We are a consumer brand that sells low-priced home appliances online and has them made under contract.
We need a round robot vacuum cleaner that also wipes the floor, for first-time buyers in small flats.

1. Volume is 200,000 a year. The price to us must not exceed USD 9 each, battery included. Processes and suppliers are open.
2. It must pass under furniture with 80 mm of clearance. The body may be up to 255 mm across; sweeping parts may reach beyond it. Mass is 700 g at most.
3. It works indoors on level hard floors, not carpet, and picks up dust, hair, crumbs and fine sand.
4. It travels at 0.15 to 0.3 m/s, and turns away from walls and out of corners by itself. There is no app and no map.
5. At the front corners it must sweep in dust from at least 10 mm beyond the body's edge.
6. Suction is about 500 Pa with the inlet closed. The bin takes 50 g of dust, keeps it in when the suction stops, and empties without tools.
7. It runs for 1.1 hours on a charge, at 3.7 V nominal like our other rechargeable products, and draws about 4.4 W. It charges from any 5 V supply with a USB-C plug within 5 hours.
8. One button starts and stops it.
9. Hair wound round a sweeping part must not stop the robot, and a jammed motor must not overheat.
10. The customer changes the sweeping parts and the wiping pad by hand. The pad may be damp.
11. It must last two years at one full run a day, five days a week.
12. It must take a 20 N push from a hand anywhere on its top.

**Design reasoning**

**Loads that size the robot**

At the 700 g limit the robot weighs 6.9 N. With the 20 N push, no wheel can ever carry more than 27 N. Two years of use come to 1.1 h x 5 x 104 = 570 hours. The price leaves little room for sensors, a processor and a second drive motor, so the steering is mechanical.

**Turning away from a wall without sensing it**

1. *One driven turret, not two driven wheels.* Two wheels with their own motors need two gearboxes, a bumper switch and a controller. Instead, one motor turns an upright shaft. Inside a swivelling turret, a bevel pair turns an axle with two fixed wheels. When the body meets a wall, the wheels slip and the shaft's torque swings the turret to a new heading.

2. *Track and wheel size decide when it swings.* The wheels are 28 mm across on a 36 mm track, and the bevel ratio is 1.5. A pull F puts F x 14 / 1.5 = 9.3F on the turret, while the tyres resist on an 18 mm lever. The more loaded wheel then carries 0.76F, so the heading holds up to about 0.66 of the total grip. With about 3 N on the turret and friction of 0.6, grip is 1.8 N and the limit 1.2 N. I estimate the cruising drag at 0.8 N. That margin needs floor tests.

3. *Gearing.* Stages of 12:36, 12:42, 12:42 and 16:24 give 55:1. The motor's 8,000 rpm becomes 145 rpm at the axle, or 0.21 m/s. Full slip needs 1.8 N x 14 mm = 25 mN m, and the brushes add about 6 mN m referred to the axle. The sum of 31 mN m is just over the drive's rating of 30, but far below its peak of 90, and lasts only while the robot is blocked.

4. *Weight goes past the gears.* The turret's shoulder bears on a ring in the base. Its sleeve turns in a spigot of the gearbox, and the shaft runs through the sleeve. Two idlers, 130 mm apart and 125 mm behind the turret, complete the support. No wire enters the turret, so it can turn without end in its 55 mm well.

**Sweeping from the same motor**

5. *Belts to two side brushes.* Separate brush motors would cost two more motors. A pure gear drive would stall the wheels when hair jams a brush, whereas a belt can slip. Two equal gears on the gearbox make the brushes turn opposite ways. The second gear is placed so that both belts span 69 mm and are the same part. A 10 to 20 mm pulley pair gives 109 rpm.

6. *Reach.* Each brush sweeps a 43 mm radius. The inner tips end 24.5 mm from the centreline, within the half-width of the 55 mm inlet.

**Fan and bin in one stack**

7. *The fan motor stands inside its impeller.* The fan needs 10,000 rpm, so it has its own motor. With the impeller above the 25 mm motor can, the blades would end above 45 mm and leave no depth for a bin. A domed impeller over the motor puts the blade tops at 21.5 mm, and the bin's floor at 26.9 mm. The price is a chimney through the bin.

8. *Suction.* The 55 mm impeller has a tip speed of 28.8 m/s, and 1.2 x 28.8² = 995 Pa. About half of that is a fair expectation for a simple open impeller. At an estimated 1.7 l/s, air rises through the 55 x 6.5 mm inlet at about 5 m/s.

9. *The bin lifts straight up.* Its front wall leans 15 degrees, so it lands on the inlet's foam gasket without scraping it. A 0.3 mm rubber flap closes the port when the fan stops. The lid's pivots lie 10.6 mm ahead of its front edge, under the top panel, so that this edge rises out of its frame as the lid opens.

**Wiping without lifting the wheels**

10. *A floating plate.* A rigid pad would take weight off the tyres. This plate moves ±1.5 mm on two stainless springs of 0.13 N/mm, pressed in by 2.7 mm. With its own weight that makes about 0.8 N. Hook tape holds the felt pad.

**Power and wiring**

11. *One protected 18650 cell of 2.0 Ah.* The motors take 0.55 and 0.65 A, so 2.0 / 1.2 = 1.67 h before losses. A run of 1.1 h takes 1.32 Ah. After 520 charges a cell typically holds 80%: one of 1.5 Ah would be down to 1.2 Ah and fall short, while this one still holds 1.6 Ah. It costs more. One board carries a latching switch, a 0.5 A charger, a cut-off at 3.1 V and a resettable fuse for each motor. Three pairs of leads plug into it. The fan's pair lies in gripping grooves under the impeller.

**How the pieces are made**

- Housings, turret, wheels, ducts and bin: injection-moulded ABS. At this volume the tools pay, and bosses, clips and bearings come free. Walls are mostly 1.5 to 1.8 mm, with draft.
- Gears, brush spindles and pulleys: moulded acetal, for low friction without ball bearings.
- Impeller and brush hubs: moulded polypropylene; the hubs are then drilled for tufts.
- Shaft, axle and brush gear pin: cold-headed steel. The collars and shoulders set where pressed parts stop.
- Tyres: moulded rubber. Scraper, flap, felt and foam: die cut. Mop springs: coiled from stainless wire. Board: FR4, etched and populated.
- Bought: motors, cell, switch, connectors, belts, tufts, hook tape, straight pins and screws. One 2.6 x 8 mm screw serves 37 places; two washer-head screws hold the mop plate.

**Order of assembly**

1. Build the gearbox on its pins and screw it over the well.
2. From below, fit the turret, bevel pinion, axle with wheels, and cap. Click in the idlers.
3. Fit spindles, pulleys and belts, then scraper and clamp strip.
4. Fit grille, fan motor, impeller, fan cover and inlet duct.
5. Fit mop plate, cell, strap and board; plug in the leads and press on the button cap.
6. Build the top with lid, panel and a decorative knob. Lower it on and drive six screws from below.
7. Push on the brushes and pad, and click in the bin under the open lid.

Bin, filter, brushes and pad come off by hand. The cell is reached by removing the six screws.

**Check against the brief**

1. Price: not costed; quotes for parts, tools and assembly are needed before release. The single drive motor, the absence of a processor, the one cell and the common screw serve it.
2. Size: met, 68.5 mm high over the knob and 230 mm across. Mass: estimated at 610 g, to be weighed.
3. Pickup: to be tested. With no roller, rice and coarse grit will stay behind.
4. Speed: met by calculation, 0.21 m/s. Escape from corners: to be tested.
5. Reach: met, 15 mm at the front corners. Along a side wall the brushes stop 4.5 mm short of the body's edge.
6. Suction and the flap's seal: to be tested. Half of 995 Pa leaves no margin over 500, and a shortfall calls for a faster fan motor. Emptying without tools: met. The 50 g: to be tested. The bin holds about 140 ml, but only about 65 ml lies below the port, so fluff may hinder the flap first; the port must then move up, and the filter, lid and top with it, for which the 80 mm limit leaves room.
7. Power: met, 1.2 A x 3.7 V = 4.4 W. Run time: 1.67 h before losses, to be tested. Charging takes 4 h plus the final taper, to be tested. USB-C supplies give power only if the robot has a 5.1 kΩ resistor from each CC contact to ground; the model doesn't show these yet, and the board must get them.
8. One button: met. After a low-cell cut-off or charging it must be pressed off and on.
9. Jams: belt slip and motor fuses are provided; to be tested.
10. Changes by hand: no tools are needed; the brushes' pull-off force is to be tested. Damp pad: the springs are stainless, but the plate's posts pass through open holes in the base. Whether water gets in there is to be tested; if so, the holes need seals.
11. Life: to be tested. After 520 charges the cell still holds 1.6 Ah at a typical 80%, and a run takes 1.32 Ah. The brushed motors are the likely limit; the fan's has carbon brushes. The drive's must get them too, unless its maker can show 570 hours without.
12. Push: the axle sees 105 MPa with 27 N on one wheel, and even soft C10 steel yields only at about 180. Near the rim, 20 N tips the robot onto a brush hub, 2 mm off the floor, or onto the body's edge. Both of these, the button with its switch, lid, panel and mouldings are to be tested, and stiffened where they give way.

Safety at stairs: missed. The robot can't sense them. The instructions must say so, and that it may run only where a shut door keeps it from them. As it could fall on someone below, it also needs drop sensors that cut and brake the drive motor before a wheel goes over, whichever way it drives; they add to the price and are to be tested at a stair's edge, and on black floors, which can look like a drop. Still to be worked out are their number and their places clear of the side brushes, the stopping distance, the braking circuit, and how the robot leaves the edge again, as its motor turns one way only and no wall is there to swing the turret. The idlers have no suspension, which suits level floors only.

The model that follows doesn't have these sensors yet, and that holds up its release.

design.py (build123d, millimetres) builds the pieces and their assembly, and ends with product, the parts list, where each made piece names the folder of its shop programs. Its other words: bodies: what moves as one, the first standing still; joins: how the copies of a body hold; joints: a tree, each at 0 in the pose drawn; after: joints that move first; holds_by: the pair that keeps a setting, or hand, or load; loose: taken away before the rest moves; lifted: off the floor for this move; flexible: thin and springy; stops: copies that meet at the end of a range; couples: gears, screws, belts and cables; rolls: how it runs on the floor; springs: their two ends; cables: drawn only; order: each copy with the way it comes from, and how far; show: about six seconds of the product at work; comes_out: pulls right out; along: threaded on before the wire is fixed; in_place: wound, tied or threaded where it sits; limbs: a latch, tab or flap that bends as part of its piece; yearly: how many are made in a year; spec: the ratings, loads, sizes and flows of such a product; drives: what moves each axis; tools: tool points with their payload. Part 1 of 3:

FILE: design.py
"""Round robot vacuum cleaner: bump-and-go turret, two belt-driven side brushes, a fan and a lift-out bin."""
from math import acos, asin, atan, atan2, cos, degrees, dist, hypot, pi, radians, sin, tan

from build123d import *


# Body. The floor is z = 0 and the robot runs toward +y.
BODY_R = 115
TUB_R = 114.5
WALL = 1.8
RIB = 1.5
DRAFT = 1
CORE_DRAFT = 0.6
UNDER_Z = 6  # floor clearance
FLOOR_Z = UNDER_Z + WALL
SEAM_Z = 56
LIP_Z = 57.8  # lap joint inside the seam
DECK_Z = 61
CEILING_Z = DECK_Z - WALL
RIM_Z = 63.6
RIM_R = 108
TOP_Z = 64
PLATE_Z = TOP_Z - 1.6
PANEL_R = 103.5
SKIRT = 1.3
NOTCH_W, NOTCH_Z = 40, SEAM_Z + WALL
NOTCH_R, TAB_T = 101.7, 1.4  # the notch runs 6 mm in under the lid's tab
KNOB_AT, KNOB_D, KNOB_H, KNOB_FOOT_D, KNOB_FOOT_H = (0, 104.8), 13, 7.5, 14.4, 0.8
KNOB_BOSS_Z = 60
SCALLOP_R = 11.6
BUTTON_AT, BUTTON_SIZE, BUTTON_R, BUTTON_Z = (0, 20.3), (20, 14.5), 2, 65
BEZEL_SIZE, BEZEL_H = (25, 19), 0.8
BUTTON_TRAVEL, OVERTRAVEL = 2, 0.3
LID_X, LID_Y, LID_CORNER, LID_GAP, LID_BEVEL = 73.1, -1.6, 11.6, 1, 0.9

# Lid hinge and catch
HINGE_Y, HINGE_Z, HINGE_D, LID_SWING = 9, 59, 3, 100
ARM_X, ARM_W, ARM_T, PIVOT_L = 52, 13, 3.2, 3.5  # 10 N on the open lid's edge give 29 MPa in the necks; the robot tips at 2.5 N
ARMS, KEEPER_PITCH = [(-ARM_X, HINGE_Y), (ARM_X, HINGE_Y)], ARM_W + PIVOT_L
CATCH_Y, CATCH_Z, CATCH_W, CATCH_T, CATCH_BITE, CATCH_SWING = -95.9, 48.5, 8, 1.2, 1.1, 5  # lets go at 4 to 7 N on the tab

# Thread-forming screws 2.6 x 8 and their bosses
SCREW_D, SCREW_L, PILOT_D, CLEAR_D, BOSS_D, PILOT_DEPTH = 2.6, 8, 2, 2.9, 5.4, 7.4
EAR = 1.6
POST_R, POST_ANGLES, POST_Z = 103, (69, 111, 183, 229, 311, 357), 52
WALL_RIB_ANGLES = (15, 50, 90, 130, 155, 205, 270, 290, 335)
PANEL_SCREWS, PANEL_BOSS_Z = [(side * x, y) for x, y in ((83, -40), (70, 3), (54, 80)) for side in (-1, 1)], 54.4
LOW_BOSS_Z = 14.5

# Turret and wheels
TURRET_AT, WELL_D, WELL_Z = (0, 70), 55, 31
TURRET_R, TURRET_W, TURRET_Z = 18, 25, 26.3
SLEEVE_D, SLEEVE_Z, SPIGOT_D, THRUST_D, THRUST_Z = 6.8, 36.6, 10, 13, 26.9
SPIGOT_Z = THRUST_Z + 0.5
CAP_SCREWS, CAP_T, CAP_REGISTER, BARREL_R = [(0, -13.2), (0, 13.2)], 2.4, 0.8, 9.7
SHAFT_D, SHAFT_Z, SHAFT_L, AXLE_L = 3, 19.2, 38, 45
END_D, COLLAR_D, AXLE_COLLAR = 2.4, 4.2, 1.2  # each gear and wheel is pressed home on a shoulder or a collar
PRESS, LIGHT_PRESS, FIRM_PRESS = 0.06, 0.02, 0.1  # light: steel in ABS, before the knurl
PLAY, MOULDED_PLAY, LEAD_IN = 0.2, 0.3, 0.3  # moulded: both faces come from moulds
WHEEL_D, WHEEL_RIM, WHEEL_W, TRACK = 28, 22, 10, 36
AXLE_Z = WHEEL_D / 2
IDLERS, IDLER_D, IDLER_RIM, IDLER_PIN_L = [(-65, -55), (65, -55)], 24, 19, 24
IDLER_Z = IDLER_D / 2
POCKET_SIZE, SEAT_X = (13.4, 28), 10
FINGER_X, FINGER_L, FINGER_T, FINGER_W, FINGER_BITE = IDLER_PIN_L / 2 + PLAY, 12.5, 1.3, 4, 0.85  # a sprung finger under each end of a pin: 1.1% strain, once

# Gearbox, about the turret's axis
MODULE, PRESSURE_ANGLE, SHIFT, BACKLASH = 0.5, 20, 0.3, 0.1
PINION_TEETH, CROWN_TEETH, WHEEL_TEETH, BRUSH_TEETH = 12, 36, 42, 27
BEVEL_MODULE, BEVEL_TEETH, BEVEL_FRONT, BEVEL_BACK, BEVEL_HUB_Z = 0.6, (16, 24), 3, 6.9, 24
CENTRES = MODULE * (PINION_TEETH + WHEEL_TEETH) / 2
COMPOUND_AT, CROWN_AT = (-CENTRES, 0), (-CENTRES, -CENTRES)
SPLIT_Z, GEARBOX_Z, GEAR_W, GEAR_PIN_D, GEAR_PIN_L = 40, 49, 3, 2, 16
COMPOUND_Z, OUTPUT_Z, BRUSH_GEAR_Z = 39.3, 43, 51
MOTOR_X, MOTOR_D, MOTOR_FLATS, MOTOR_L, MOTOR_SHAFT_D = -28, 20.1, 15.1, 25, 2
MOTOR_NOSE_D, MOTOR_NOSE_L, MOTOR_TAIL_D, MOTOR_TAIL_L, MOTOR_SHAFT_L, MOTOR_TAG_Y = 6.15, 1.6, 10, 2, 7, 7.5
GEARBOX_END_X = -54.8
GEARBOX_OUTLINE = [(GEARBOX_END_X, -25.3, 2.5), (-4, -25.3, 8), (13.5, -6, 8), (13.5, 17.5, 8), (MOTOR_X, 17.5, 8), (MOTOR_X, -1.7, 1), (GEARBOX_END_X, -1.7, 2.5)]
GEARBOX_SCREWS = [(-41, -28.5, 90), (-8, 20.7, -90), (7.1, -17.8, 138)]  # x, y and the way to the wall
GEARBOX_MOUNTS = [(-42, 2, -90), (17.2, 3, 180)]
MOTOR_RPM, FAN_RPM = 8000, 10000

# Side brushes
BRUSHES, BRUSH_REACH, TUFTS, TUFT_D, TUFT_Z, TUFT_DROOP = [(-67.5, 55), (67.5, 55)], 43, 6, 2, 5, 12
RECESS_D, RECESS_Z, BRUSH_POST_Z = 34, 14.8, 50.3
SPINDLE_D, SPINDLE_FLATS, SPINDLE_Z, SOCKET, HUB_D = 5.6, 4.2, 6.5, 5, 22
HUB_WEB_Z, HUB_TOP, DETENT_Z, DETENT_W, DETENT_BITE = 4.2, 8, 10.9, 2, 0.45
SMALL_PULLEY_D, PULLEY_D, BELT, BELT_Z = 10, 20, 1.2, 55.4
PULLEY_Z, PULLEY_SOCKET, PULLEY_WEB = BRUSH_POST_Z + PLAY, 3.2, 1.4
BRUSH_GEAR_H, BRUSH_PIN_D, BRUSH_PIN_L = 6.2, 2.1, 9.9
BELT_SPAN = dist(TURRET_AT, BRUSHES[1])
IDLE_ANGLE = degrees(atan2(BRUSHES[1][1] - TURRET_AT[1], BRUSHES[1][0]) + acos(CENTRES / 2 / BELT_SPAN))  # makes both belts alike
IDLE_AT = (CENTRES * cos(radians(IDLE_ANGLE)), CENTRES * sin(radians(IDLE_ANGLE)))

# Inlet and scraper. About 1.7 l/s rise in the duct at 5 m/s, which lifts crumbs and fine sand.
INLET_SIZE, INLET_Y, MOUTH_Z = (55, 6.5), 5.25, 2.5
PORT_SIZE, PORT_Z, PORT_LAND, PORT_GASKET_T, PORT_GAP = (51, 6.5), 44, 3, 3, 2.2
DUCT_SCREWS = [(-33, INLET_Y), (33, INLET_Y)]
SCRAPER_Y, SCRAPER_T, SCRAPER_Z, SCRAPER_W = -0.45, 1.5, 0.6, 58
STRIP_SCREWS, STRIP_SIZE, STRIP_Y = [(x, -4.1) for x in (-26, 0, 26)], (68, 7.6), -3.7

# Mop. Its plate floats, and presses the pad on the floor with 0.8 N (0.4 to 1.2 N from stop to stop).
MOP_Y, MOP_SIZE, MOP_R, MOP_T, MOP_FLOAT = -21, (150, 32), 8, 2, 1.5
PATCHES, PATCH_SIZE, PATCH_T = [(-35.5, MOP_Y), (35.5, MOP_Y)], (70, 26), 1  # thickness with the hooks sunk in the pad
MOP_POSTS, MOP_CUP_D, MOP_CUP_Z, MOP_Z = [(-54, MOP_Y), (54, MOP_Y)], 11.2, 16, MOP_T + PATCH_T
MOP_POST_Z, FLANGE_D = MOP_CUP_Z + EAR + MOP_FLOAT, 8
MOP_PILOT_DEPTH = PILOT_DEPTH + EAR  # these screws seat on the posts themselves, with no ear under the head
SPRING_D, SPRING_WIRE, SPRING_COILS, SPRING_FREE, SPRING_L = 7, 0.45, 10, 14.2, MOP_CUP_Z - MOP_Z - RIB

# Fan, in the frame of its spiral housing
FAN_AT, FAN_TURN, VOLUTE_Z = (0, -46), -24, 22.5
VOLUTE_R, VOLUTE_STEP, TONGUE_ANGLE, OUTLET_X = 31, 2, 245, -1.4
FAN_SCREWS = [(18.3, 31.7), (-34.9, 16.3), (24.2, -24.2), (1.8, -61)]
FAN_MOTOR_Z, WIRE_SLOT, WIRE_SLOT_Y, GROOVE_Z = FLOOR_Z + MOTOR_TAIL_L + MOTOR_L, 4, -3, 10
IMPELLER_D, IMPELLER_Z, BLADES, BLADE_H = 55, 11, 14, 9.3
DOME_Z, DOME_VENT_D, DOME_VENTS = FAN_MOTOR_Z + MOTOR_NOSE_L + 0.8, 2, [(7 * cos(radians(a)), 7 * sin(radians(a))) for a in (0, 120, 240)]
INTAKE_D, INTAKE_Z = 36, 46
GASKET_BORE, GASKET_D, GASKET_T, GASKET_GAP = 39, 47, 4, 2.8
GASKET_FOAM = "soft open-cell polyurethane foam, 25 kg/m3, 5 kPa at 30% squeeze"  # the two gaskets lift the bin with 3 N
GRILLE_SIZE, GRILLE_Z, GRILLE_SLOTS, GRILLE_PITCH, GRILLE_BAR = (31, 11.7), 15.4, 6, 4.8, 1.2
VENTS, VENT_SIZE = [(x, -98) for x in (3, 13, 23, 33)], (5, 10)

# Bin of 140 ml and filter of 41 cm2. The air rises through the cloth, and goes down the chimney to the fan.
BIN_X, BIN_FRONT, BIN_REAR, BIN_TOP, BIN_DRAFT, WELL_GAP, BIN_WELL_Z = 51, -9, -88, 60, 3, 0.4, 31
BIN_KNEE, BIN_LEAN = 53, 15  # below the knee the front wall leans, so that it lands on the inlet's gasket and doesn't scrape it
BIN_Z = VOLUTE_Z + EAR + GASKET_GAP
GRIP_Y, GRIP_Z, GRIP_SIZE, BIN_EAR_X = FAN_AT[1], 44, (146, 46), 55  # 18 mm for a finger beside each ear, and 14 mm under it
CHIMNEY_D, FILTER_Z, FILTER_INSET, FILTER_RIM, CLOTH_T = 40, 55, 3.3, 3, 1
FILTER_TAB_W, FILTER_BITE, GATE_POCKET = 10, 0.45, 0.6
CLICK_W, CLICK_BITE, CLICK_SWING = 5, 0.5, 4  # the bin comes out at about 7 N
CLICK_X = BIN_X + WELL_GAP - (BIN_TOP - BIN_WELL_Z) * tan(radians(BIN_DRAFT))
CLIP_PITCH, CLIP_W, CLIP_L, CLIP_T, CLIP_BITE = 31, 5, 9.5, 1.2, 0.55  # each clip rides off its lip at about 5 N on its tab
CLIP_FACE, CLIP_WINDOW = BIN_EAR_X + 0.25, (1.9, CLIP_W + 1.4)
FLAP_W, FLAP_T, FLAP_TIP, FLAP_ROOT, FLAP_TOP, FLAP_SWING = 55, 0.3, -4.8, 5.5, 8.8, 60  # from the port's middle; the air opens it at about 25 Pa

# Cell and board
CELL_AT, CELL_Z, CELL_D, CELL_L, STRAP_X = (78, -2), 19, 18.4, 68, 14.5  # 18650 with its protection board
CELL_PAD = (10, 34, 3)
STRAP_SCREWS = [(CELL_AT[0] + side * STRAP_X, CELL_AT[1]) for side in (-1, 1)]
BOARD_Z, BOARD_T = 38, 1.6
BOARD_TOP = BOARD_Z + BOARD_T
BOARD_OUTLINE = [(-108, 14.5), (24, 14.5), (24, 37.5), (-103, 37.5), (-108, 29)]
BOARD_SCREWS = [(-95, 32.5), (-36, 32.5), (-8.6, 18.5), (8.6, 18.5)]
SOCKETS, SOCKET_PITCH, SOCKET_H, PLUG_H = [(17, 22), (-57, 32), (-44, 20)], 2.5, 7, 9.8  # JST XH: cell, drive motor, fan
SWITCH_SIZE, PLUNGER, PLUNGER_H = 8.5, 3, 5.5
SWITCH_PINS = [(x, y) for x in (-2.5, 0, 2.5) for y in (-2.7, 2.7)]
USB_AT, USB_SIZE, USB_WINDOW = (-108.8, 21.5), (8.94, 3.26), (15, 7.5)  # USB-C receptacle
USB_Z = BOARD_TOP + USB_SIZE[1] / 2
LED_OFFSET, LED_HOLE = 11, 2.5
WIRE_D, COMB_Y, COMB_Z = 1.3, -9, 11

ON_FLOOR = (Align.CENTER, Align.CENTER, Align.MIN)
FAN = Location((*FAN_AT, 0), (0, 0, FAN_TURN))
TURRET = Pos(*TURRET_AT)
POSTS = [(POST_R * cos(radians(a)), POST_R * sin(radians(a))) for a in POST_ANGLES]
GRILLE = Rot(0, 0, FAN_TURN) * Pos(0, -TUB_R + (SEAM_Z - GRILLE_Z) * tan(radians(DRAFT)), GRILLE_Z) * Rot(90 + DRAFT, 0, 0)
PORT_Y = BIN_FRONT - (BIN_TOP - BIN_KNEE) * tan(radians(BIN_DRAFT)) - (BIN_KNEE - PORT_Z) * tan(radians(BIN_LEAN))
SPOUT = Pos(0, PORT_Y, PORT_Z) * Rot(90 - BIN_LEAN, 0, 0) * Pos(0, 0, -PORT_GAP)
FLAP = Pos(0, PORT_Y - RIB, PORT_Z) * Rot(90 - BIN_LEAN, 0, 0)
SPOUT_Y, SPOUT_Z = SPOUT.position.Y, SPOUT.position.Z
DUCT_Z = SPOUT_Z + PORT_SIZE[1] / 2 + PORT_LAND


def level(z):
    return Plane.XY.offset(z)


def lean(height, angle=DRAFT):
    """How far a drafted wall moves over its height."""
    return height * tan(radians(angle))


def outline(*corners):
    """A polygon; a third number rounds that corner."""
    with BuildSketch() as sketch:
        Polygon(*[corner[:2] for corner in corners], align=None)
        for x, y, radius in (corner for corner in corners if len(corner) == 3):
            fillet(sketch.vertices().sort_by_distance((x, y, 0))[0], radius)
    return sketch.sketch


def boss(d, tip, root, draft=DRAFT, mode=Mode.ADD):
    """A drafted round boss or core pin, d across at its tip and wider at its root."""
    radii = d / 2 + lean(abs(tip - root), draft), d / 2
    with Locations((0, 0, min(tip, root))):
        if draft:
            Cone(*(radii if tip > root else radii[::-1]), abs(tip - root), align=ON_FLOOR, mode=mode)
        else:
            Cylinder(d / 2, abs(tip - root), align=ON_FLOOR, mode=mode)


def bore(d, z0, z1):
    with Locations((0, 0, (z0 + z1) / 2)):
        Cylinder(d / 2, abs(z1 - z0), mode=Mode.SUBTRACT)


def lead_in(d, mouth, depth=LEAD_IN):
    """A 45 degree cone at the mouth of a bore; depth is + where the bore runs upward."""
    boss(d, mouth + depth, mouth, 45, Mode.SUBTRACT)


def pilot(mouth, end):
    boss(PILOT_D - 0.1, end, mouth, CORE_DRAFT, Mode.SUBTRACT)


def screw_boss(top, root, depth=PILOT_DEPTH):
    boss(BOSS_D, top, root)
    pilot(top, top + (depth if root > top else -depth))


def floor_core(d, top):
    """Hollows a boss from under the floor, up to a web below its pilot hole."""
    boss(d, top - PILOT_DEPTH - RIB, UNDER_Z, mode=Mode.SUBTRACT)


def pedestal(top):
    """A screw boss on a hollow column."""
    boss(7.6, top - PILOT_DEPTH, UNDER_Z + 1)
    screw_boss(top, top - PILOT_DEPTH)
    floor_core(4.6, top)


# ---------------------------------------------------------------- gear teeth
def involute(teeth, module, shift):
    """Root radius, then foot, middle and tip of a flank as (radius, half the tooth's angle)."""
    pressure, pitch = radians(PRESSURE_ANGLE), module * teeth / 2
    base, root, tip = pitch * cos(pressure), pitch - (1.25 - shift) * module, pitch + (1 + shift) * module
    half = (pi / 2 + 2 * shift * tan(pressure) - BACKLASH / 2 / module) / teeth + tan(pressure) - pressure
    foot = max(base, root + 0.1 * module)
    return root, [(r, half - tan(acos(base / r)) + acos(base / r)) for r in (foot, (foot + tip) / 2, tip)]


def toothed(teeth, root, flank):
    """The outline of a gear with a tooth on +x."""
    steps = [(root, flank[0][1]), *flank]
    rise, fall = ([Vector(r * cos(a), side * r * sin(a)) for r, a in steps] for side in (-1, 1))
    tooth = [Edge.make_line(*rise[:2]), Edge.make_three_point_arc(*rise[1:]), Edge.make_line(rise[3], fall[3]), Edge.make_three_point_arc(*fall[:0:-1]),
             Edge.make_line(fall[1], fall[0]), Edge.make_line(fall[0], rise[0].rotate(Axis.Z, 360 / teeth))]
    return Face(Wire([edge.rotate(Axis.Z, 360 * k / teeth) for k in range(teeth) for edge in tooth]))


def spur(teeth, shift=0):
    return toothed(teeth, *involute(teeth, MODULE, shift))


def bevel(teeth, mate, module, shift, near, far):
    """Straight bevel teeth that run to an apex at the origin, between two heights."""
    cone, reach = atan(teeth / mate), module * hypot(teeth, mate) / 2
    root, flank = involute(teeth / cos(cone), module, shift)

    def spread(r):
        return tan(cone + atan((r - module * teeth / cos(cone) / 2) / reach))

    loft([level(z) * toothed(teeth, abs(z) * spread(root), [(abs(z) * spread(r), a / cos(cone)) for r, a in flank]) for z in (near, far)], ruled=True)


def meshed(turn, teeth, mate, way):
    """The angle of a mate that lies in the direction `way` from a gear standing at `turn`."""
    return way + 180 + 180 / mate - (turn - way) * teeth / mate


# ---------------------------------------------------------------- base
def volute(grow=0):
    """The fan's spiral room and its outlet channel; grow widens it by a wall."""
    step, r = VOLUTE_STEP / 2, VOLUTE_R
    with BuildSketch() as sketch:
        with BuildLine():
            first = CenterArc((step, step), r, TONGUE_ANGLE, 360 - TONGUE_ANGLE)
            CenterArc((-step, step), r + VOLUTE_STEP, 0, 90)
            last = CenterArc((-step, -step), r + 2 * VOLUTE_STEP, 90, 90)
            Polyline(last @ 1, ((last @ 1).X, -80), (OUTLET_X, -80), (OUTLET_X, -56), first @ 0)
        make_face()
        if grow:
            offset(amount=grow, kind=Kind.INTERSECTION)
        else:
            fillet(sketch.vertices().sort_by_distance(first @ 0)[0], 0.8)
    return sketch.sketch


def motor_outline(grow=0):
    """The can of a 130 motor."""
    with BuildSketch() as sketch:
        Circle(MOTOR_D / 2 + grow)
        Rectangle(MOTOR_FLATS + 2 * grow, 2 * MOTOR_D, mode=Mode.INTERSECT)
    return sketch.sketch


def volute_wall():
    height = VOLUTE_Z - UNDER_Z - 1
    with BuildPart() as wall:
        extrude(level(VOLUTE_Z - height) * volute(1.2 + lean(height)), height, taper=DRAFT)
        room = extrude(volute(), height, taper=DRAFT, mode=Mode.PRIVATE)
        add(room.mirror(level(VOLUTE_Z / 2)), mode=Mode.SUBTRACT)
        with Locations(*FAN_SCREWS):
            screw_boss(VOLUTE_Z, VOLUTE_Z - height)
        extrude(level(VOLUTE_Z - height) * motor_outline(1.6), height, taper=CORE_DRAFT)  # sleeve of the motor
        with BuildSketch(level(VOLUTE_Z - height)):  # bed of its wires
            with Locations((-23, WIRE_SLOT_Y)):
                Rectangle(29.6, WIRE_SLOT + 2.2)
        extrude(amount=GROOVE_Z - VOLUTE_Z + height, taper=DRAFT)
        extrude(level(VOLUTE_Z) * motor_outline(0.2), -height, taper=CORE_DRAFT, mode=Mode.SUBTRACT)
        with BuildSketch(level(VOLUTE_Z)):
            with Locations((-23, WIRE_SLOT_Y)):
                Rectangle(38, WIRE_SLOT + 2 * lean(VOLUTE_Z - GROOVE_Z))
        extrude(amount=GROOVE_Z - VOLUTE_Z, taper=DRAFT, mode=Mode.SUBTRACT)
        with BuildSketch(level(GROOVE_Z)):  # each wire is pressed down into a groove that grips it, 1.9 mm under the impeller
            with Locations((-23, WIRE_SLOT_Y)):
                with GridLocations(0, SOCKET_PITCH, 1, 2):
                    Rectangle(38, WIRE_D - 0.05)
        extrude(amount=-height, taper=CORE_DRAFT, mode=Mode.SUBTRACT)
        with Locations(FAN.inverse()):
            Cylinder(TUB_R - WALL, VOLUTE_Z + 1, align=ON_FLOOR, mode=Mode.INTERSECT)
    return wall.part


def hood(wall):
    """The pocket of an idler with the seats of its pin, or with a wall the hump round it."""
    width, length = (size + 2 * wall for size in POCKET_SIZE)
    foot, top = (UNDER_Z + 1 if wall else UNDER_Z - 1), IDLER_Z + POCKET_SIZE[1] / 2 - 0.5 + wall
    with BuildPart() as pocket:
        with BuildSketch(level(foot)):
            Rectangle(width, length)
        extrude(amount=top - foot, taper=DRAFT)
        fillet(pocket.edges().filter_by(Axis.X).group_by(Axis.Z)[-1], 12.5 + wall)
        if wall:
            with BuildSketch(level(foot)):
                Rectangle(2 * SEAT_X, 7.4)
            extrude(amount=IDLER_Z + 3.2 - foot, taper=3)
        else:
            r = (SHAFT_D + 0.1) / 2
            with BuildSketch(Plane.YZ):
                with Locations((0, IDLER_Z - 0.05)):
                    Circle(r)
                Polygon((-r - 0.25, foot), (r + 0.25, foot), (r, IDLER_Z - 0.05), (-r, IDLER_Z - 0.05), align=None)
            extrude(amount=SEAT_X + 1, both=True)
    return pocket.part


def finger_window():
    """Through the floor, under the end of an idler's pin and its finger."""
    near, far, half = SEAT_X + 0.5, FINGER_X + FINGER_T + 1, FINGER_W / 2 + 0.6
    return outline((near, -half), (far, -half), (far, FINGER_L), (FINGER_X - 0.5, FINGER_L), (FINGER_X - 0.5, half), (near, half))


def finger():
    """Rooted on the floor at its far end; the pin pushes it aside, and it springs back under the pin's end."""
    tip, ledge = IDLER_PIN_L / 2 - FINGER_BITE, IDLER_Z - SHAFT_D / 2 - 0.05
    with BuildPart() as arm:
        with BuildSketch(level(FLOOR_Z)):
            with Locations((FINGER_X, -FINGER_W / 2)):
                Rectangle(FINGER_T, FINGER_L + FINGER_W / 2 + 4, align=(Align.MIN, Align.MIN))
        extrude(amount=IDLER_Z + 1 - FLOOR_Z, taper=CORE_DRAFT)
        extrude(Plane.XZ * outline((FINGER_X + 0.1, FLOOR_Z), (FINGER_X + 0.1, ledge), (tip, ledge), (tip, ledge - 0.5)), FINGER_W / 2 - 0.2, both=True)
    return arm.part


def at_fingers(shape):
    """The inner fingers have their roots ahead of the pins, the outer ones behind."""
    left = [Pos(*IDLERS[0]) * Rot(0, 0, turn) * shape for turn in (0, 180)]
    return [*left, *[copy.mirror(Plane.YZ) for copy in left]]


def inlet_slot():
    front, rear = INLET_Y + INLET_SIZE[1] / 2 + RIB + 0.15, SCRAPER_Y - SCRAPER_T / 2 - 0.1
    with BuildSketch() as sketch:
        with Locations((0, (front + rear) / 2)):
            Rectangle(INLET_SIZE[0] + 2 * RIB + 0.3, front - rear)
    return sketch.sketch


def grille_window():
    with BuildPart() as window:
        with BuildSketch(GRILLE * Pos(0, 0, -3.5)):
            RectangleRounded(*GRILLE_SIZE, 2)
        extrude(amount=40)
    return window.part


def usb_window():
    with BuildPart() as window:
        with BuildSketch(Plane((USB_AT[0] - 2.6, USB_AT[1], USB_Z), x_dir=FAN.y_axis.direction, z_dir=-FAN.x_axis.direction).offset(-4)):
            RectangleRounded(*USB_WINDOW, 2.5)
            with Locations((LED_OFFSET, 0)):  # the charging lamp shines out here
                Circle(LED_HOLE / 2)
        extrude(amount=60)
    return window.part


def make_base():
    foot_r, root = TUB_R - lean(SEAM_Z - UNDER_Z), UNDER_Z + 1
    with BuildPart() as base:
        revolve(Plane.XZ * outline((0, UNDER_Z), (foot_r, UNDER_Z, 3), (TUB_R, SEAM_Z), (TUB_R - 0.83, SEAM_Z), (TUB_R - 0.85, LIP_Z - LEAD_IN), (TUB_R - 0.85 - LEAD_IN, LIP_Z),
                                   (TUB_R - WALL - 0.03, LIP_Z), (foot_r - WALL - 0.03, FLOOR_Z, 1.2), (0, FLOOR_Z)), Axis.Z)
        # Everything from here on is underneath or inside, except the windows cut last
        with BuildSketch(level(SEAM_Z)):  # the lap joint stops at the notch
            with Locations((0, -TUB_R)):
                Rectangle(NOTCH_W + 2 * WALL + 1.4, 14)
        extrude(amount=WALL + 1, taper=-3, mode=Mode.SUBTRACT)
        for angles, reach, top in ((POST_ANGLES, POST_R + 3.5, 30), (WALL_RIB_ANGLES, 108.5, 36)):
            with BuildSketch(level(root)):
                for angle in angles:
                    with Locations(Rot(0, 0, angle) * Pos((reach + 112.7) / 2, 0)):
                        Rectangle(112.7 - reach, 1.55)
            extrude(amount=top - root, taper=CORE_DRAFT)
        with Locations(*POSTS):  # wells of the shell's screws
            boss(9, POST_Z, root)
            boss(6, POST_Z - EAR, UNDER_Z, mode=Mode.SUBTRACT)
            bore(CLEAR_D, POST_Z - EAR, POST_Z)
        with Locations(TURRET):
            boss(WELL_D + 2 * EAR, WELL_Z, root)
            boss(WELL_D, WELL_Z - WALL, UNDER_Z, mode=Mode.SUBTRACT)
            boss(THRUST_D + 0.6, THRUST_Z, WELL_Z - WALL)  # the robot rests on the turret by this ring
            bore(SPIGOT_D + PLAY, THRUST_Z, WELL_Z)
            with Locations(GEARBOX_MOUNTS[0][:2]):
                pedestal(SPLIT_Z - EAR)
            with Locations(GEARBOX_MOUNTS[1][:2]):
                screw_boss(SPLIT_Z - EAR, WELL_Z - 1)
        with Locations(*BRUSHES):
            boss(RECESS_D + 2 * EAR, RECESS_Z + WALL, root)
            boss(RECESS_D, RECESS_Z, UNDER_Z, mode=Mode.SUBTRACT)
            boss(SPINDLE_D + 3.2, BRUSH_POST_Z, RECESS_Z + 1)
            boss(SPINDLE_D + MOULDED_PLAY, BRUSH_POST_Z, RECESS_Z, CORE_DRAFT, Mode.SUBTRACT)
        with Locations(*IDLERS):
            add(hood(RIB))
            add(hood(0), mode=Mode.SUBTRACT)
        add(at_fingers(extrude(level(UNDER_Z) * finger_window(), WALL, dir=(0, 0, 1), mode=Mode.PRIVATE)), mode=Mode.SUBTRACT)
        add(at_fingers(finger()))
        with Locations(*MOP_POSTS):  # cups that guide the mop's plate and seat its springs
            boss(MOP_CUP_D + 2 * RIB, MOP_CUP_Z + EAR, root)
            boss(MOP_CUP_D, MOP_CUP_Z, UNDER_Z, mode=Mode.SUBTRACT)
            bore(BOSS_D + 2 * MOULDED_PLAY, MOP_CUP_Z, MOP_CUP_Z + EAR)
        add(FAN * volute_wall())
        with Locations(*[FAN * Pos(at) for at in FAN_SCREWS]):
            floor_core(2.8, VOLUTE_Z)
        with Locations(*DUCT_SCREWS, *STRIP_SCREWS):
            screw_boss(LOW_BOSS_Z, root, LOW_BOSS_Z - UNDER_Z - 1.2)
        with Locations(*BOARD_SCREWS):
            pedestal(BOARD_Z)
        with Locations(*STRAP_SCREWS):
            screw_boss(CELL_Z, root)
            floor_core(2.8, CELL_Z)
        with BuildSketch(level(root)):  # saddles and end stops of the cell
            with Locations(CELL_AT):
                with GridLocations(0, 40, 1, 2):
                    Rectangle(CELL_D + 3, RIB)
                with GridLocations(0, CELL_L + RIB + 0.6, 1, 2):
                    Rectangle(10, RIB)
                with GridLocations(4.4, CELL_L + 7.6, 2, 2):
                    Rectangle(RIB, 6)
            with Locations((SOCKETS[2][0], COMB_Y)):  # comb for the fan's wires
                Rectangle(7.2, RIB)
        extrude(amount=LOW_BOSS_Z - root, taper=DRAFT)
        with BuildSketch(level(LOW_BOSS_Z)):
            with Locations((SOCKETS[2][0], COMB_Y)):
                with GridLocations(SOCKET_PITCH, 0, 2, 1):
                    Rectangle(WIRE_D + 0.1, 3)
        extrude(amount=COMB_Z - WIRE_D / 2 - LOW_BOSS_Z, taper=DRAFT, mode=Mode.SUBTRACT)
        with Locations((*CELL_AT, CELL_Z)):
            Cylinder(CELL_D / 2 + 0.3, CELL_L - 10, rotation=(90, 0, 0), mode=Mode.SUBTRACT)
        with BuildSketch(level(UNDER_Z)):
            add(inlet_slot())
            with Locations(*VENTS):
                RectangleRounded(*VENT_SIZE, 0.8)
        extrude(amount=WALL, mode=Mode.SUBTRACT)
        add([grille_window(), usb_window()], mode=Mode.SUBTRACT)
    return base.part


# ---------------------------------------------------------------- top
def bin_outline(grow=0, z=BIN_TOP):
    grow -= lean(BIN_TOP - z, BIN_DRAFT)
    below_knee = max(BIN_KNEE - z, 0)
    x, front, rear = BIN_X + grow, BIN_FRONT + grow + lean(below_knee, BIN_DRAFT) - lean(below_knee, BIN_LEAN), BIN_REAR - grow
    return outline((-x, rear, 18 + grow), (x, rear, 18 + grow), (x, front, max(6 + grow, 1)), (-x, front, max(6 + grow, 1)))


def bin_body(grow, foot, top):
    with BuildPart() as body:
        loft([level(z) * bin_outline(grow, z) for z in (foot, BIN_KNEE, top)], ruled=True)
    return body.part


def bin_well(wall=0):
    """The tapered room that guides the bin, or with a wall its outside."""
    top = CEILING_Z + 1 if wall else DECK_Z
    with BuildPart() as well:
        with Locations((0, WELL_GAP - 0.1)):  # close behind the bin, to hold it against the inlet's gasket
            add(bin_body(WELL_GAP + wall, BIN_WELL_Z, top))
        with BuildSketch(level(top)):  # room for finger and thumb
            with Locations((0, GRIP_Y)):
                RectangleRounded(GRIP_SIZE[0] + 2 * wall, GRIP_SIZE[1] + 2 * wall, 9 + wall)
        extrude(amount=GRIP_Z - wall - top, taper=BIN_DRAFT)
    return well.part


def deck_openings():
    """For the button, the lid's arms and its catch."""
    with BuildSketch() as sketch:
        with Locations(BUTTON_AT):
            RectangleRounded(BUTTON_SIZE[0] + 3.6, BUTTON_SIZE[1] + 3.6, 3)
        with Locations(*[(x, y + 2) for x, y in ARMS]):
            Rectangle(ARM_W + 2 * MOULDED_PLAY, 16.5, align=(Align.CENTER, Align.MAX))
        with Locations((0, CATCH_Y)):
            Rectangle(CATCH_W + 1.6, 4, align=(Align.CENTER, Align.MAX))
    return sketch.sketch


def notch_outline(wall=0):
    with BuildSketch() as sketch:
        with Locations((0, -BODY_R)):
            Rectangle(NOTCH_W + 0.4 + 2 * wall, 50)
        Circle(NOTCH_R - 0.4 - wall, mode=Mode.SUBTRACT)
    return sketch.sketch


def make_upper_shell():
    with BuildPart() as notch:
        revolve(Plane.XZ * outline((NOTCH_R - 1, NOTCH_Z), (114, NOTCH_Z, 2), (115.5, NOTCH_Z - 0.9), (115.5, 65), (NOTCH_R - 1, 65)), Axis.Z)
        extrude(level(65) * notch_outline(), -9, taper=3, mode=Mode.INTERSECT)
    with BuildPart() as room:
        revolve(Plane.XZ * outline((0, SEAM_Z), (TUB_R - 0.56, SEAM_Z), (TUB_R - 0.6, LIP_Z + 0.4), (113.15, LIP_Z + 0.4), (113.05, RIM_Z - 1.7, 2.2),
                                   (109.7, RIM_Z - 1.7), (109.5, CEILING_Z), (0, CEILING_Z)), Axis.Z)
        extrude(level(65) * notch_outline(EAR), SEAM_Z - 65, taper=3, mode=Mode.SUBTRACT)
        with BuildSketch(level(65)):
            with Locations((0, BODY_R)):
                Rectangle(KNOB_FOOT_D + 4, 20)
        extrude(amount=CEILING_Z - 65, taper=3, mode=Mode.SUBTRACT)
    with BuildPart() as shell:
        revolve(Plane.XZ * outline((0, SEAM_Z), (BODY_R, SEAM_Z), (BODY_R - 0.15, RIM_Z, 4), (RIM_R, RIM_Z, 1.3), (RIM_R - 0.3, DECK_Z), (0, DECK_Z)), Axis.Z)
        add([notch.part, room.part], mode=Mode.SUBTRACT)
        with Locations(KNOB_AT):
            boss(KNOB_FOOT_D + 0.3, DECK_Z, 65, 3, Mode.SUBTRACT)
            # Everything from here on lies under the knob, panel and lid
            boss(BOSS_D + 3.2, KNOB_BOSS_Z - EAR, CEILING_Z + 0.5)
            boss(BOSS_D + MOULDED_PLAY, KNOB_BOSS_Z, DECK_Z, mode=Mode.SUBTRACT)
            bore(CLEAR_D, KNOB_BOSS_Z - EAR, KNOB_BOSS_Z)
        add(bin_well(EAR))
        with BuildSketch(level(BIN_WELL_Z)):  # gap for the inlet duct
            with Locations((0, PORT_Y)):
                Rectangle(PORT_SIZE[0] + 2 * PORT_LAND + 3, 14)
        extrude(amount=DUCT_Z + 2.5 - BIN_WELL_Z, taper=DRAFT, mode=Mode.SUBTRACT)
        add(bin_well(), mode=Mode.SUBTRACT)
        with BuildSketch(level(BIN_WELL_Z)):  # slots that free the two tongues under which the bin clicks
            with Locations((0, FAN_AT[1])):
                with GridLocations(2 * CLICK_X + 2, CLICK_W + 1.6, 2, 2):
                    Rectangle(5, 1.6)
        extrude(amount=GRIP_Z - EAR - BIN_WELL_Z, taper=DRAFT, mode=Mode.SUBTRACT)
        with Locations(*POSTS):
            screw_boss(POST_Z, CEILING_Z + 0.5)
        with Locations(*PANEL_SCREWS):
            boss(BOSS_D + 3.2, PANEL_BOSS_Z - EAR, CEILING_Z + 0.5)
            boss(BOSS_D + 0.4, PANEL_BOSS_Z, DECK_Z, mode=Mode.SUBTRACT)
            bore(CLEAR_D, PANEL_BOSS_Z - EAR, PANEL_BOSS_Z)
        with BuildSketch(level(CEILING_Z)):  # a cradle on each side of each arm of the lid
            with Locations(*ARMS):
                with GridLocations(ARM_W + PIVOT_L + RIB + 3 * MOULDED_PLAY, 0, 2, 1):
                    Rectangle(PIVOT_L + RIB + MOULDED_PLAY, HINGE_D + 4.2)
        extrude(amount=HINGE_Z - HINGE_D / 2 - 2 - CEILING_Z, taper=DRAFT)
        r = (HINGE_D + PLAY) / 2
        with BuildPart(mode=Mode.PRIVATE) as seat:
            with BuildSketch(Plane.YZ):
                with Locations((0, HINGE_Z)):
                    Circle(r)
                Polygon((-r, HINGE_Z), (r, HINGE_Z), (r + 0.1, DECK_Z), (-r - 0.1, DECK_Z), align=None)
            extrude(amount=ARM_W / 2 + PIVOT_L + MOULDED_PLAY, both=True)
        with Locations(*ARMS):
            add(seat.part, mode=Mode.SUBTRACT)
        with BuildSketch(level(DECK_Z)):
            add(deck_openings())
        extrude(amount=-WALL, taper=DRAFT, mode=Mode.SUBTRACT)
        with BuildSketch(level(CEILING_Z)):  # keeper of the catch
            with Locations((0, CATCH_Y + 1)):
                Rectangle(CATCH_W + 2, 2)
        extrude(amount=CATCH_Z - CEILING_Z, taper=CORE_DRAFT)
    return shell.part


def top_disc():
    revolve(Plane.XZ * outline((0, DECK_Z), (PANEL_R + 0.1, DECK_Z), (PANEL_R, TOP_Z, 0.6), (0, TOP_Z)), Axis.Z)


def lid_outline(grow=0):
    x, y = LID_X + grow, LID_Y + grow
    return outline((-x, -BODY_R - grow), (x, -BODY_R - grow), (x, y, LID_CORNER + grow), (-x, y, LID_CORNER + grow))


def make_top_panel():
    with BuildPart() as panel:
        top_disc()
        loft([level(z) * lid_outline(LID_GAP + grow) for z, grow in ((DECK_Z, -0.03), (TOP_Z - 1.3, 0), (TOP_Z, LID_BEVEL))], ruled=True, mode=Mode.SUBTRACT)
        with Locations(KNOB_AT):
            boss(2 * SCALLOP_R - 0.3, DECK_Z, TOP_Z, 3, Mode.SUBTRACT)
            boss(2 * SCALLOP_R - 0.4, TOP_Z - 0.6, TOP_Z, 45, Mode.SUBTRACT)
        with BuildSketch(level(DECK_Z)):  # hollow underside
            Circle(PANEL_R - SKIRT)
            add(lid_outline(LID_GAP + SKIRT), mode=Mode.SUBTRACT)
            with Locations(KNOB_AT):
                Circle(SCALLOP_R + SKIRT, mode=Mode.SUBTRACT)
            with Locations(BUTTON_AT):
                RectangleRounded(*BEZEL_SIZE, 4, mode=Mode.SUBTRACT)
            with Locations((-ARM_X, LID_Y), (ARM_X, LID_Y)):  # notches for the lid's arms, between ribs that take their thrust
                Rectangle(KEEPER_PITCH, 6)
                with GridLocations(KEEPER_PITCH, 0, 2, 1):
                    Rectangle(1.3, 2 * (HINGE_Y - LID_Y) + 12, mode=Mode.SUBTRACT)
        extrude(amount=PLATE_Z - DECK_Z, mode=Mode.SUBTRACT)
        with BuildSketch(level(TOP_Z)):
            with Locations(BUTTON_AT):
                RectangleRounded(*BEZEL_SIZE, 4.2)
        extrude(amount=BEZEL_H, taper=10)
        with BuildSketch(level(DECK_Z)):
            with Locations(BUTTON_AT):
                RectangleRounded(BUTTON_SIZE[0] + 0.6, BUTTON_SIZE[1] + 0.6, BUTTON_R + 0.3)
        extrude(amount=5, taper=-DRAFT, mode=Mode.SUBTRACT)
        fillet(panel.edges().group_by(Axis.Z)[-1], 0.7)
        with Locations(*PANEL_SCREWS):  # cored into the plate and moated against sink marks
            boss(BOSS_D + 2, PLATE_Z + 0.4, PLATE_Z, 30, Mode.SUBTRACT)
            screw_boss(PANEL_BOSS_Z, PLATE_Z + 0.4, PLATE_Z + 0.4 - PANEL_BOSS_Z)
        with BuildSketch(level(DECK_Z)):  # keepers over the lid's pivots
            with Locations(*ARMS):
                with GridLocations(KEEPER_PITCH, 0, 2, 1):
                    Rectangle(1.2, 2.4)
        extrude(amount=HINGE_Z + HINGE_D / 2 + PLAY - DECK_Z, taper=DRAFT)
    return panel.part


def arm_slab():
    """The drafted width of the lid's two arms."""
    with BuildPart() as slab:
        with BuildSketch(level(PLATE_Z)):
            with Locations(*ARMS):
                Rectangle(ARM_W, 40)
        extrude(amount=-20, taper=3)
    return slab.part


def make_lid():
    inner, r, slant = HINGE_Y - LID_Y - 0.05, 1.3, 2.2
    outer = inner + ARM_T
    with BuildPart() as arms:  # swan necks that reach round the panel's edge
        with BuildSketch(Plane.YZ):
            with Locations((HINGE_Y, HINGE_Z)):
                Circle(outer)
                Circle(inner, mode=Mode.SUBTRACT)
                Polygon((-20, 0), (-20, -20), (r - lean(20, slant), -20), (r, 0), align=None, mode=Mode.INTERSECT)
                Polygon((-r, 0), (-r - lean(inner + 1, slant), -inner - 1), (r - lean(inner + 1, slant), -inner - 1), (r, 0), align=None)
                Polygon((-outer, 0), (-inner, 0), (-inner - 0.05, DECK_Z - HINGE_Z), (-inner - 1, PLATE_Z - HINGE_Z), (-outer - 0.1, PLATE_Z - HINGE_Z), align=None)
        extrude(amount=LID_X, both=True)
        add(arm_slab(), mode=Mode.INTERSECT)
        with Locations(*[(x, y, HINGE_Z) for x, y in ARMS]):
            Cylinder(HINGE_D / 2, ARM_W + 2 * PIVOT_L, rotation=(0, 90, 0))
    with BuildPart() as lid:
        top_disc()
        loft([level(z) * lid_outline(grow) for z, grow in ((DECK_Z, 0), (TOP_Z - 1.3, -0.03), (TOP_Z, -LID_BEVEL))], ruled=True, mode=Mode.INTERSECT)
        with BuildSketch(level(DECK_Z)):  # hollow underside
            Circle(PANEL_R - SKIRT)
            add(lid_outline(-SKIRT), mode=Mode.INTERSECT)
        extrude(amount=PLATE_Z - DECK_Z, mode=Mode.SUBTRACT)
        with BuildSketch(level(DECK_Z)):  # tab to lift it by, flush with the gutter and clear of the notch's floor
            Circle(RIM_R)
            Circle(PANEL_R - SKIRT, mode=Mode.SUBTRACT)
            with Locations((0, -BODY_R)):
                Rectangle(NOTCH_W - 1, 40, mode=Mode.INTERSECT)
        extrude(amount=-TAB_T, taper=DRAFT)
        add(arms.part)
        face, barb, tip = CATCH_Y - 0.2, CATCH_Y + CATCH_BITE, CATCH_Z - 4.5  # sprung catch
        with BuildPart(mode=Mode.PRIVATE) as catch:
            extrude(Plane.YZ * outline((face - CATCH_T - 0.15, PLATE_Z), (face - CATCH_T + 0.1, tip), (face - 0.2, tip), (barb, CATCH_Z - CATCH_BITE - 0.6), (barb, CATCH_Z - CATCH_BITE - 0.1),
                                       (face, CATCH_Z + 0.1), (face, DECK_Z), (barb + 0.05, DECK_Z), (barb + 0.1, PLATE_Z)), CATCH_W, both=True)
            with BuildSketch(level(PLATE_Z)):
                with Locations((0, CATCH_Y)):
                    Rectangle(CATCH_W, 10)
            extrude(amount=tip - PLATE_Z, taper=DRAFT, mode=Mode.INTERSECT)
        add(catch.part)
    return lid.part


def make_button_cap():
    """z = 0 is the top of its flange."""
    top, stem = BUTTON_Z - DECK_Z, BOARD_TOP + SWITCH_SIZE + BUTTON_TRAVEL + OVERTRAVEL - DECK_Z
    seat = BOARD_TOP + SWITCH_SIZE + PLUNGER_H - DECK_Z
    with BuildPart() as cap:
        with BuildSketch():
            RectangleRounded(*BUTTON_SIZE, BUTTON_R)
        extrude(amount=top, taper=DRAFT)
        fillet(cap.edges().group_by(Axis.Z)[-1], 0.9)
        with BuildSketch(level(-1.2)):  # flange, hollow and stem
            RectangleRounded(BUTTON_SIZE[0] + 2.4, BUTTON_SIZE[1] + 2.4, BUTTON_R + 1)
        extrude(amount=1.2, taper=DRAFT)
        with BuildSketch(level(-1.2)):
            RectangleRounded(BUTTON_SIZE[0] - 2.8, BUTTON_SIZE[1] - 2.8, 1)
        extrude(amount=top - 0.3, taper=DRAFT, mode=Mode.SUBTRACT)
        boss(6, stem, top - 1, CORE_DRAFT)
        boss(2.5, top - RIB, seat, CORE_DRAFT, Mode.SUBTRACT)
        with BuildSketch(level(stem)):
            RectangleRounded(PLUNGER - PRESS, PLUNGER - PRESS, 0.4)
        extrude(amount=seat - stem, mode=Mode.SUBTRACT)
    return cap.part


def make_knob():
    r, foot, roof = KNOB_D / 2, KNOB_FOOT_D / 2, KNOB_H - 1.7
    with BuildPart() as knob:
        revolve(Plane.XZ * outline((r - 1.4, 0), (foot, 0), (foot - 0.05, KNOB_FOOT_H, 0.3), (r, KNOB_FOOT_H, 0.3), (r - 0.2, KNOB_H - 0.4, 1.1), (3, KNOB_H, 20),
                                   (0, KNOB_H), (0, roof), (r - 1.6, roof - 0.2, 0.5)), Axis.Z)
        screw_boss(KNOB_BOSS_Z - DECK_Z, roof, 7)
    return knob.part


# ---------------------------------------------------------------- gearbox
def gearbox_ears(ears, flare=0):
    r = BOSS_D / 2 + 0.15
    with BuildSketch() as sketch:
        for x, y, way in ears:
            with Locations(Pos(x, y) * Rot(0, 0, way)):
                Circle(r)
                Polygon((0, r), (0, -r), (4.4, -r - flare), (4.4, r + flare), align=None)
    return sketch.sketch


def gearbox_half(depth):
    """A tray from the split toward depth, with the seats of the motor's bosses."""
    side = 1 if depth > 0 else -1
    with BuildSketch() as room:
        add(outline(*GEARBOX_OUTLINE))
        offset(amount=-RIB)
    for face, reach, radius, mode in ((outline(*GEARBOX_OUTLINE), depth, 0.8, Mode.ADD), (room.sketch, depth - side * RIB, 0.4, Mode.SUBTRACT)):
        with BuildPart(mode=Mode.PRIVATE) as block:
            extrude(level(SPLIT_Z) * face, reach, taper=DRAFT)
            fillet(block.edges().group_by(Axis.Z)[-1 if depth > 0 else 0], radius)
        add(block.part, mode=mode)
    with Locations((MOTOR_X - MOTOR_L / 2, CROWN_AT[1], SPLIT_Z)):  # bed of the motor's flat
        Box(MOTOR_L + 0.1, 14, MOTOR_FLATS + PLAY, mode=Mode.SUBTRACT)
    with BuildSketch(level(SPLIT_Z + depth - side)) as partition:
        with Locations((MOTOR_X + 0.95, CROWN_AT[1] - 0.3)):
            Rectangle(1.6, 21.8)
    extrude(partition.sketch, side - depth, taper=CORE_DRAFT)
    with Locations((MOTOR_X + 1, CROWN_AT[1], SPLIT_Z)):
        Cylinder(MOTOR_NOSE_D / 2 + 0.05, 3, rotation=(0, 90, 0), mode=Mode.SUBTRACT)
    with Locations((GEARBOX_END_X + 1, CROWN_AT[1], SPLIT_Z)):
        Cylinder(MOTOR_TAIL_D / 2 + 0.05, 3, rotation=(0, 90, 0), mode=Mode.SUBTRACT)
        Box(3, 2 * MOTOR_TAG_Y + 3, 2.4, mode=Mode.SUBTRACT)


def make_gearbox_case():
    floor = WELL_Z + RIB
    with BuildPart() as case:
        gearbox_half(WELL_Z - SPLIT_Z)
        extrude(level(SPLIT_Z) * gearbox_ears(GEARBOX_SCREWS), WELL_Z - SPLIT_Z, taper=DRAFT)
        extrude(level(SPLIT_Z) * gearbox_ears(GEARBOX_MOUNTS, 2), -EAR, taper=DRAFT)
        with Locations(*[ear[:2] for ear in GEARBOX_SCREWS]):
            pilot(SPLIT_Z, SPLIT_Z - PILOT_DEPTH)
        with Locations(*[ear[:2] for ear in GEARBOX_MOUNTS]):
            bore(CLEAR_D, SPLIT_Z - EAR, SPLIT_Z)
        boss(SPIGOT_D - 0.15, SPIGOT_Z, WELL_Z)
        chamfer(case.edges().sort_by(Axis.Z)[0], LEAD_IN)
        boss(SPIGOT_D - 0.2, SLEEVE_Z + MOULDED_PLAY + RIB, floor)
        boss(SLEEVE_D + MOULDED_PLAY, SLEEVE_Z + MOULDED_PLAY, SPIGOT_Z, CORE_DRAFT, Mode.SUBTRACT)
        lead_in(SLEEVE_D + MOULDED_PLAY, SPIGOT_Z, 0.4)
        boss(COLLAR_D + 0.5, COMPOUND_Z - PLAY, SLEEVE_Z + RIB, 10)  # the shaft stands here on its collar until the cover and the turret are on
        bore(SHAFT_D + 2 * PLAY, SLEEVE_Z, COMPOUND_Z)
        for at, top in ((CROWN_AT, 34.3), (COMPOUND_AT, COMPOUND_Z - 0.1)):
            with Locations(at):
                boss(4.6, top, floor)
                bore(GEAR_PIN_D - LIGHT_PRESS, WELL_Z + 1, top)
        with Locations(COMPOUND_AT):
            boss(GEAR_PIN_D - LIGHT_PRESS + 0.01, WELL_Z + 4.5, COMPOUND_Z, CORE_DRAFT, Mode.SUBTRACT)
    return case.part


def make_gearbox_cover():
    ceiling = GEARBOX_Z - RIB
    with BuildPart() as cover:
        gearbox_half(GEARBOX_Z - SPLIT_Z)
        extrude(level(SPLIT_Z) * gearbox_ears(GEARBOX_SCREWS), EAR, taper=DRAFT)
        with Locations(*[ear[:2] for ear in GEARBOX_SCREWS]):
            bore(CLEAR_D, SPLIT_Z, SPLIT_Z + EAR)
        for at, end in ((CROWN_AT, 42.9), (COMPOUND_AT, 46.6)):
            with Locations(at):
                boss(4.6, end, ceiling)
                boss(4.6, GEARBOX_Z + 0.6, GEARBOX_Z)
                bore(GEAR_PIN_D + 0.1, end, WELL_Z + 1.5 + GEAR_PIN_L)  # the two pins also dowel the cover to the case
                lead_in(GEAR_PIN_D + 0.1, end, 0.5)
        boss(6, BRUSH_GEAR_Z - 0.5, GEARBOX_Z)
        bore(SHAFT_D + PLAY, ceiling, BRUSH_GEAR_Z)
        lead_in(SHAFT_D + PLAY, ceiling, 0.6)
        with Locations(IDLE_AT):  # the brush gear's pin is pressed to the floor of its hole
            boss(6, BRUSH_GEAR_Z - 0.1, GEARBOX_Z)
            boss(4.6, ceiling - 1.1, ceiling)
            bore(BRUSH_PIN_D - LIGHT_PRESS, BRUSH_GEAR_Z + BRUSH_GEAR_H + PLAY - BRUSH_PIN_L, BRUSH_GEAR_Z)
            lead_in(BRUSH_PIN_D - LIGHT_PRESS, BRUSH_GEAR_Z - 0.1, -LEAD_IN)
    return cover.part


def make_motor_pinion():
    """The bevel gears have the apex of their teeth at the origin."""
    heel = MODULE * CROWN_TEETH / 2
    with BuildPart() as pinion:
        bevel(PINION_TEETH, CROWN_TEETH, MODULE, SHIFT, 6.5, heel)
        boss(4.5, 12, heel)
        bore(MOTOR_SHAFT_D - PRESS, CROWN_AT[0] - MOTOR_X - MOTOR_SHAFT_L, 12)  # blind: the motor's shaft stops on its floor
        lead_in(MOTOR_SHAFT_D - PRESS, 12, -LEAD_IN)
    return pinion.part


def make_crown_gear():
    with BuildPart() as crown:
        bevel(CROWN_TEETH, PINION_TEETH, MODULE, -SHIFT, -1.6, -4)
        boss(18.3, 0, -4, mode=Mode.INTERSECT)
        boss(18.3 + 2 * lean(4), -4, -4.9)
        boss(13, -3.2, 0, 5, Mode.SUBTRACT)
        extrude(level(-3.2) * spur(PINION_TEETH, SHIFT), 5.9)
        boss(4.6, -5.6, -4.9)
        bore(GEAR_PIN_D + 0.15, -6, 3)
    return crown.part

def spur_wheel():
    """A 42-tooth wheel on z = 0, thinned to a web between hub and rim."""
    extrude(spur(WHEEL_TEETH, -SHIFT), GEAR_W)
    for z, way in ((0, 1), (GEAR_W, -1)):
        revolve(Plane.XZ * outline((4, z), (8.3, z), (8.1, z + 0.75 * way), (4.2, z + 0.75 * way)), Axis.Z, mode=Mode.SUBTRACT)


def make_compound_gear():
    with BuildPart() as gear:
        spur_wheel()
        extrude(level(GEAR_W) * spur(PINION_TEETH, SHIFT), 4.1)
        bore(GEAR_PIN_D + 0.15, 0, 8)
    return gear.part


def make_output_gear():
    with BuildPart() as gear:
        spur_wheel()
        boss(6, 4.3, GEAR_W)
        bore(SHAFT_D - PRESS, 0, 5)
        lead_in(SHAFT_D - PRESS, 0)
    return gear.part


def belt_groove(pitch_d, z):
    r, half = (pitch_d - BELT) / 2, BELT / 2 + 0.1
    revolve(Plane.XZ * outline((r, z - half), (r + 1.6, z - half - 0.2), (r + 1.6, z + half + 0.2), (r, z + half)), Axis.Z, mode=Mode.SUBTRACT)


def make_brush_gear():
    with BuildPart() as gear:
        extrude(spur(BRUSH_TEETH), 2.6)
        boss(SMALL_PULLEY_D + 1.7, BRUSH_GEAR_H, 2.6)
        belt_groove(SMALL_PULLEY_D, BELT_Z - BRUSH_GEAR_Z)
        revolve(Plane.XZ * outline((3, 0), (4.8, 0), (4.6, 2), (3.2, 2)), Axis.Z, mode=Mode.SUBTRACT)
        bore(END_D - PRESS, 0, BRUSH_GEAR_H)
    return gear.part


def rod_profile(length, shoulders, collar):
    """A rod with a collar, and both ends reduced beyond their shoulders."""
    end, r, wide = END_D / 2, SHAFT_D / 2, COLLAR_D / 2
    return [(0, 0), (end - LEAD_IN, 0), (end, LEAD_IN), (end, shoulders[0]), (r, shoulders[0]), (r, collar[0]), (wide, collar[0]), (wide, collar[1]), (r, collar[1]),
            (r, shoulders[1]), (end, shoulders[1]), (end, length - LEAD_IN), (end - LEAD_IN, length), (0, length)]


def shaft_profile():
    return rod_profile(SHAFT_L, (BEVEL_HUB_Z - SHAFT_Z, BRUSH_GEAR_Z - SHAFT_Z), (COMPOUND_Z - SHAFT_Z, OUTPUT_Z - SHAFT_Z))


def axle_profile():
    middle, hub = AXLE_L / 2, TURRET_W / 2 + PLAY
    return rod_profile(AXLE_L, (middle - hub, middle + hub), (middle - BEVEL_FRONT, middle - BEVEL_FRONT + AXLE_COLLAR))


def pin_profile():
    r = BRUSH_PIN_D / 2
    return [(0, -BRUSH_PIN_L), (r - 0.3, -BRUSH_PIN_L), (r, 0.3 - BRUSH_PIN_L), (r, 0), (2.1, 0), (2.1, 0.6), (1.8, 0.9), (0, 0.9)]


def headed(profile):
    with BuildPart() as piece:
        revolve(Plane.XZ * outline(*profile), Axis.Z)
    return piece.part


def make_drive_shaft():
    return headed(shaft_profile())


def make_drive_axle():
    return headed(axle_profile())


def make_brush_gear_pin():
    return headed(pin_profile())


# ---------------------------------------------------------------- turret and wheels
def turret_outline(inset=0):
    with BuildSketch() as sketch:
        Circle(TURRET_R - inset)
        Rectangle(TURRET_W - 2 * inset, 2 * TURRET_R + 2, mode=Mode.INTERSECT)
        fillet(sketch.vertices(), 2.5 - inset)
    return sketch.sketch


def axle_bearing():
    with Locations((0, 0, AXLE_Z)):
        Cylinder((SHAFT_D + PLAY) / 2, TURRET_W + 2, rotation=(0, 90, 0), mode=Mode.SUBTRACT)


def make_turret_body():
    with BuildPart() as body:
        extrude(level(AXLE_Z) * turret_outline(), TURRET_Z - AXLE_Z, taper=DRAFT)
        fillet(body.edges().group_by(Axis.Z)[-1], 1)
        extrude(level(AXLE_Z) * turret_outline(RIB), TURRET_Z - RIB - AXLE_Z, taper=DRAFT, mode=Mode.SUBTRACT)
        with PolarLocations(dist(*CAP_SCREWS) / 2, 2, 90):
            screw_boss(AXLE_Z - CAP_REGISTER, TURRET_Z - 1, 10)
        with BuildSketch(level(TURRET_Z - 1.2)):  # ties between the bosses and the wall
            with GridLocations(0, 32, 1, 2):
                Rectangle(RIB, 1.8)
        extrude(amount=AXLE_Z + 1.2 - TURRET_Z, taper=CORE_DRAFT)
        boss(THRUST_D, THRUST_Z, TURRET_Z)
        boss(SLEEVE_D, SLEEVE_Z, THRUST_Z, CORE_DRAFT)
        chamfer(body.edges().sort_by(Axis.Z)[-1], LEAD_IN)
        boss(SHAFT_D + PLAY, TURRET_Z - RIB, SLEEVE_Z, CORE_DRAFT, Mode.SUBTRACT)  # closest next to the pinion
        axle_bearing()
    return body.part


def make_turret_cap():
    with BuildPart() as hollow:
        with Locations((0, 0, AXLE_Z)):
            Cylinder(BARREL_R - RIB, TURRET_W, rotation=(0, 90, 0))
        extrude(level(AXLE_Z) * turret_outline(RIB), -BARREL_R, taper=DRAFT, mode=Mode.INTERSECT)
    with BuildPart() as cap:
        with BuildSketch(Plane.YZ):
            with Locations((0, AXLE_Z)):
                Circle(BARREL_R)
                Rectangle(2 * TURRET_R + 2, 2 * CAP_T)
        extrude(amount=TURRET_W, both=True)
        extrude(level(AXLE_Z) * turret_outline(), -BARREL_R - 1, taper=DRAFT, mode=Mode.INTERSECT)
        add(hollow.part, mode=Mode.SUBTRACT)
        with Locations(*CAP_SCREWS):
            boss(BOSS_D + MOULDED_PLAY, AXLE_Z - CAP_REGISTER, AXLE_Z, 5, Mode.SUBTRACT)
            bore(CLEAR_D, AXLE_Z - CAP_T, AXLE_Z)
        axle_bearing()
    return cap.part


def make_bevel_pinion():
    heel = BEVEL_MODULE * BEVEL_TEETH[1] / 2
    with BuildPart() as pinion:
        bevel(*BEVEL_TEETH, BEVEL_MODULE, 0, 5, heel)
        boss(6.4, BEVEL_HUB_Z - AXLE_Z, heel)
        bore(END_D - PRESS, 4, 12)
    return pinion.part


def make_bevel_gear():
    with BuildPart() as gear:
        bevel(*BEVEL_TEETH[::-1], BEVEL_MODULE, 0, BEVEL_FRONT, 6)
        boss(14.6, 0, 6, mode=Mode.INTERSECT)
        boss(14.6 + 2 * lean(6), 6, BEVEL_BACK)
        boss(6.4, TURRET_W / 2 - RIB - 0.15, BEVEL_BACK)
        revolve(Plane.XZ * outline((3.4, BEVEL_BACK), (5.9, BEVEL_BACK), (4.6, 5.2), (3.5, 5.2)), Axis.Z, mode=Mode.SUBTRACT)
        bore(SHAFT_D - PRESS, 2, 12)
        lead_in(SHAFT_D - PRESS, BEVEL_FRONT)
    return gear.part


def wheel(rim_d, hub_l, bore_d, edge):
    r, half, hub = rim_d / 2, WHEEL_W / 2 - 0.2, hub_l / 2
    side = [(bore_d / 2, hub - edge), (bore_d / 2 + edge, hub), (2.9, hub), (3.05, 0.75), (r - 1.45, 0.75), (r - 1.3, half), (r - 0.1, half)]
    with BuildPart() as piece:
        revolve(Plane.XZ * outline(*side, (r, 0), *[(x, -z) for x, z in side[::-1]]), Axis.Z)
    return piece.part


def tyre(d, rim_d, treads):
    r, inner, half = d / 2, rim_d / 2 - 0.35, WHEEL_W / 2
    with BuildPart() as piece:
        revolve(Plane.XZ * outline((inner, -half), (r - 0.35, -half, 1.6), (r + 0.03, 0, 10), (r - 0.35, half, 1.6), (inner, half)), Axis.Z)
        with BuildSketch():
            with PolarLocations(r, treads, 180 / treads):
                Rectangle(1.6, 1)
        extrude(amount=half, both=True, mode=Mode.SUBTRACT)
    return piece.part


def make_drive_wheel():
    return wheel(WHEEL_RIM, TRACK - TURRET_W - 2 * PLAY, END_D - LIGHT_PRESS, 0.05)  # nearly sharp, to seat on the shoulder; the axle has the lead-in


def make_idler_wheel():
    return wheel(IDLER_RIM, POCKET_SIZE[0] - 1, SHAFT_D + PLAY, LEAD_IN)


def make_drive_tyre():
    return tyre(WHEEL_D, WHEEL_RIM, 28)


def make_idler_tyre():
    return tyre(IDLER_D, IDLER_RIM, 24)


# ---------------------------------------------------------------- side brushes
def spindle_end(grow=0):
    with BuildSketch() as sketch:
        Circle((SPINDLE_D - 0.2 + grow) / 2)
        Rectangle(SPINDLE_D + 1, SPINDLE_FLATS + grow, mode=Mode.INTERSECT)
    return sketch.sketch


def square_peg(size, root, tip, mode=Mode.ADD):
    """The 5 mm square by which a brush pushes into its spindle."""
    sections = []
    for z in (root, tip):
        with BuildSketch(level(z)) as section:
            side = size - 2 * lean(z - SPINDLE_Z, CORE_DRAFT)
            RectangleRounded(side, side, side / 2 - 1.7)
        sections.append(section.sketch)
    loft(sections, ruled=True, mode=mode)
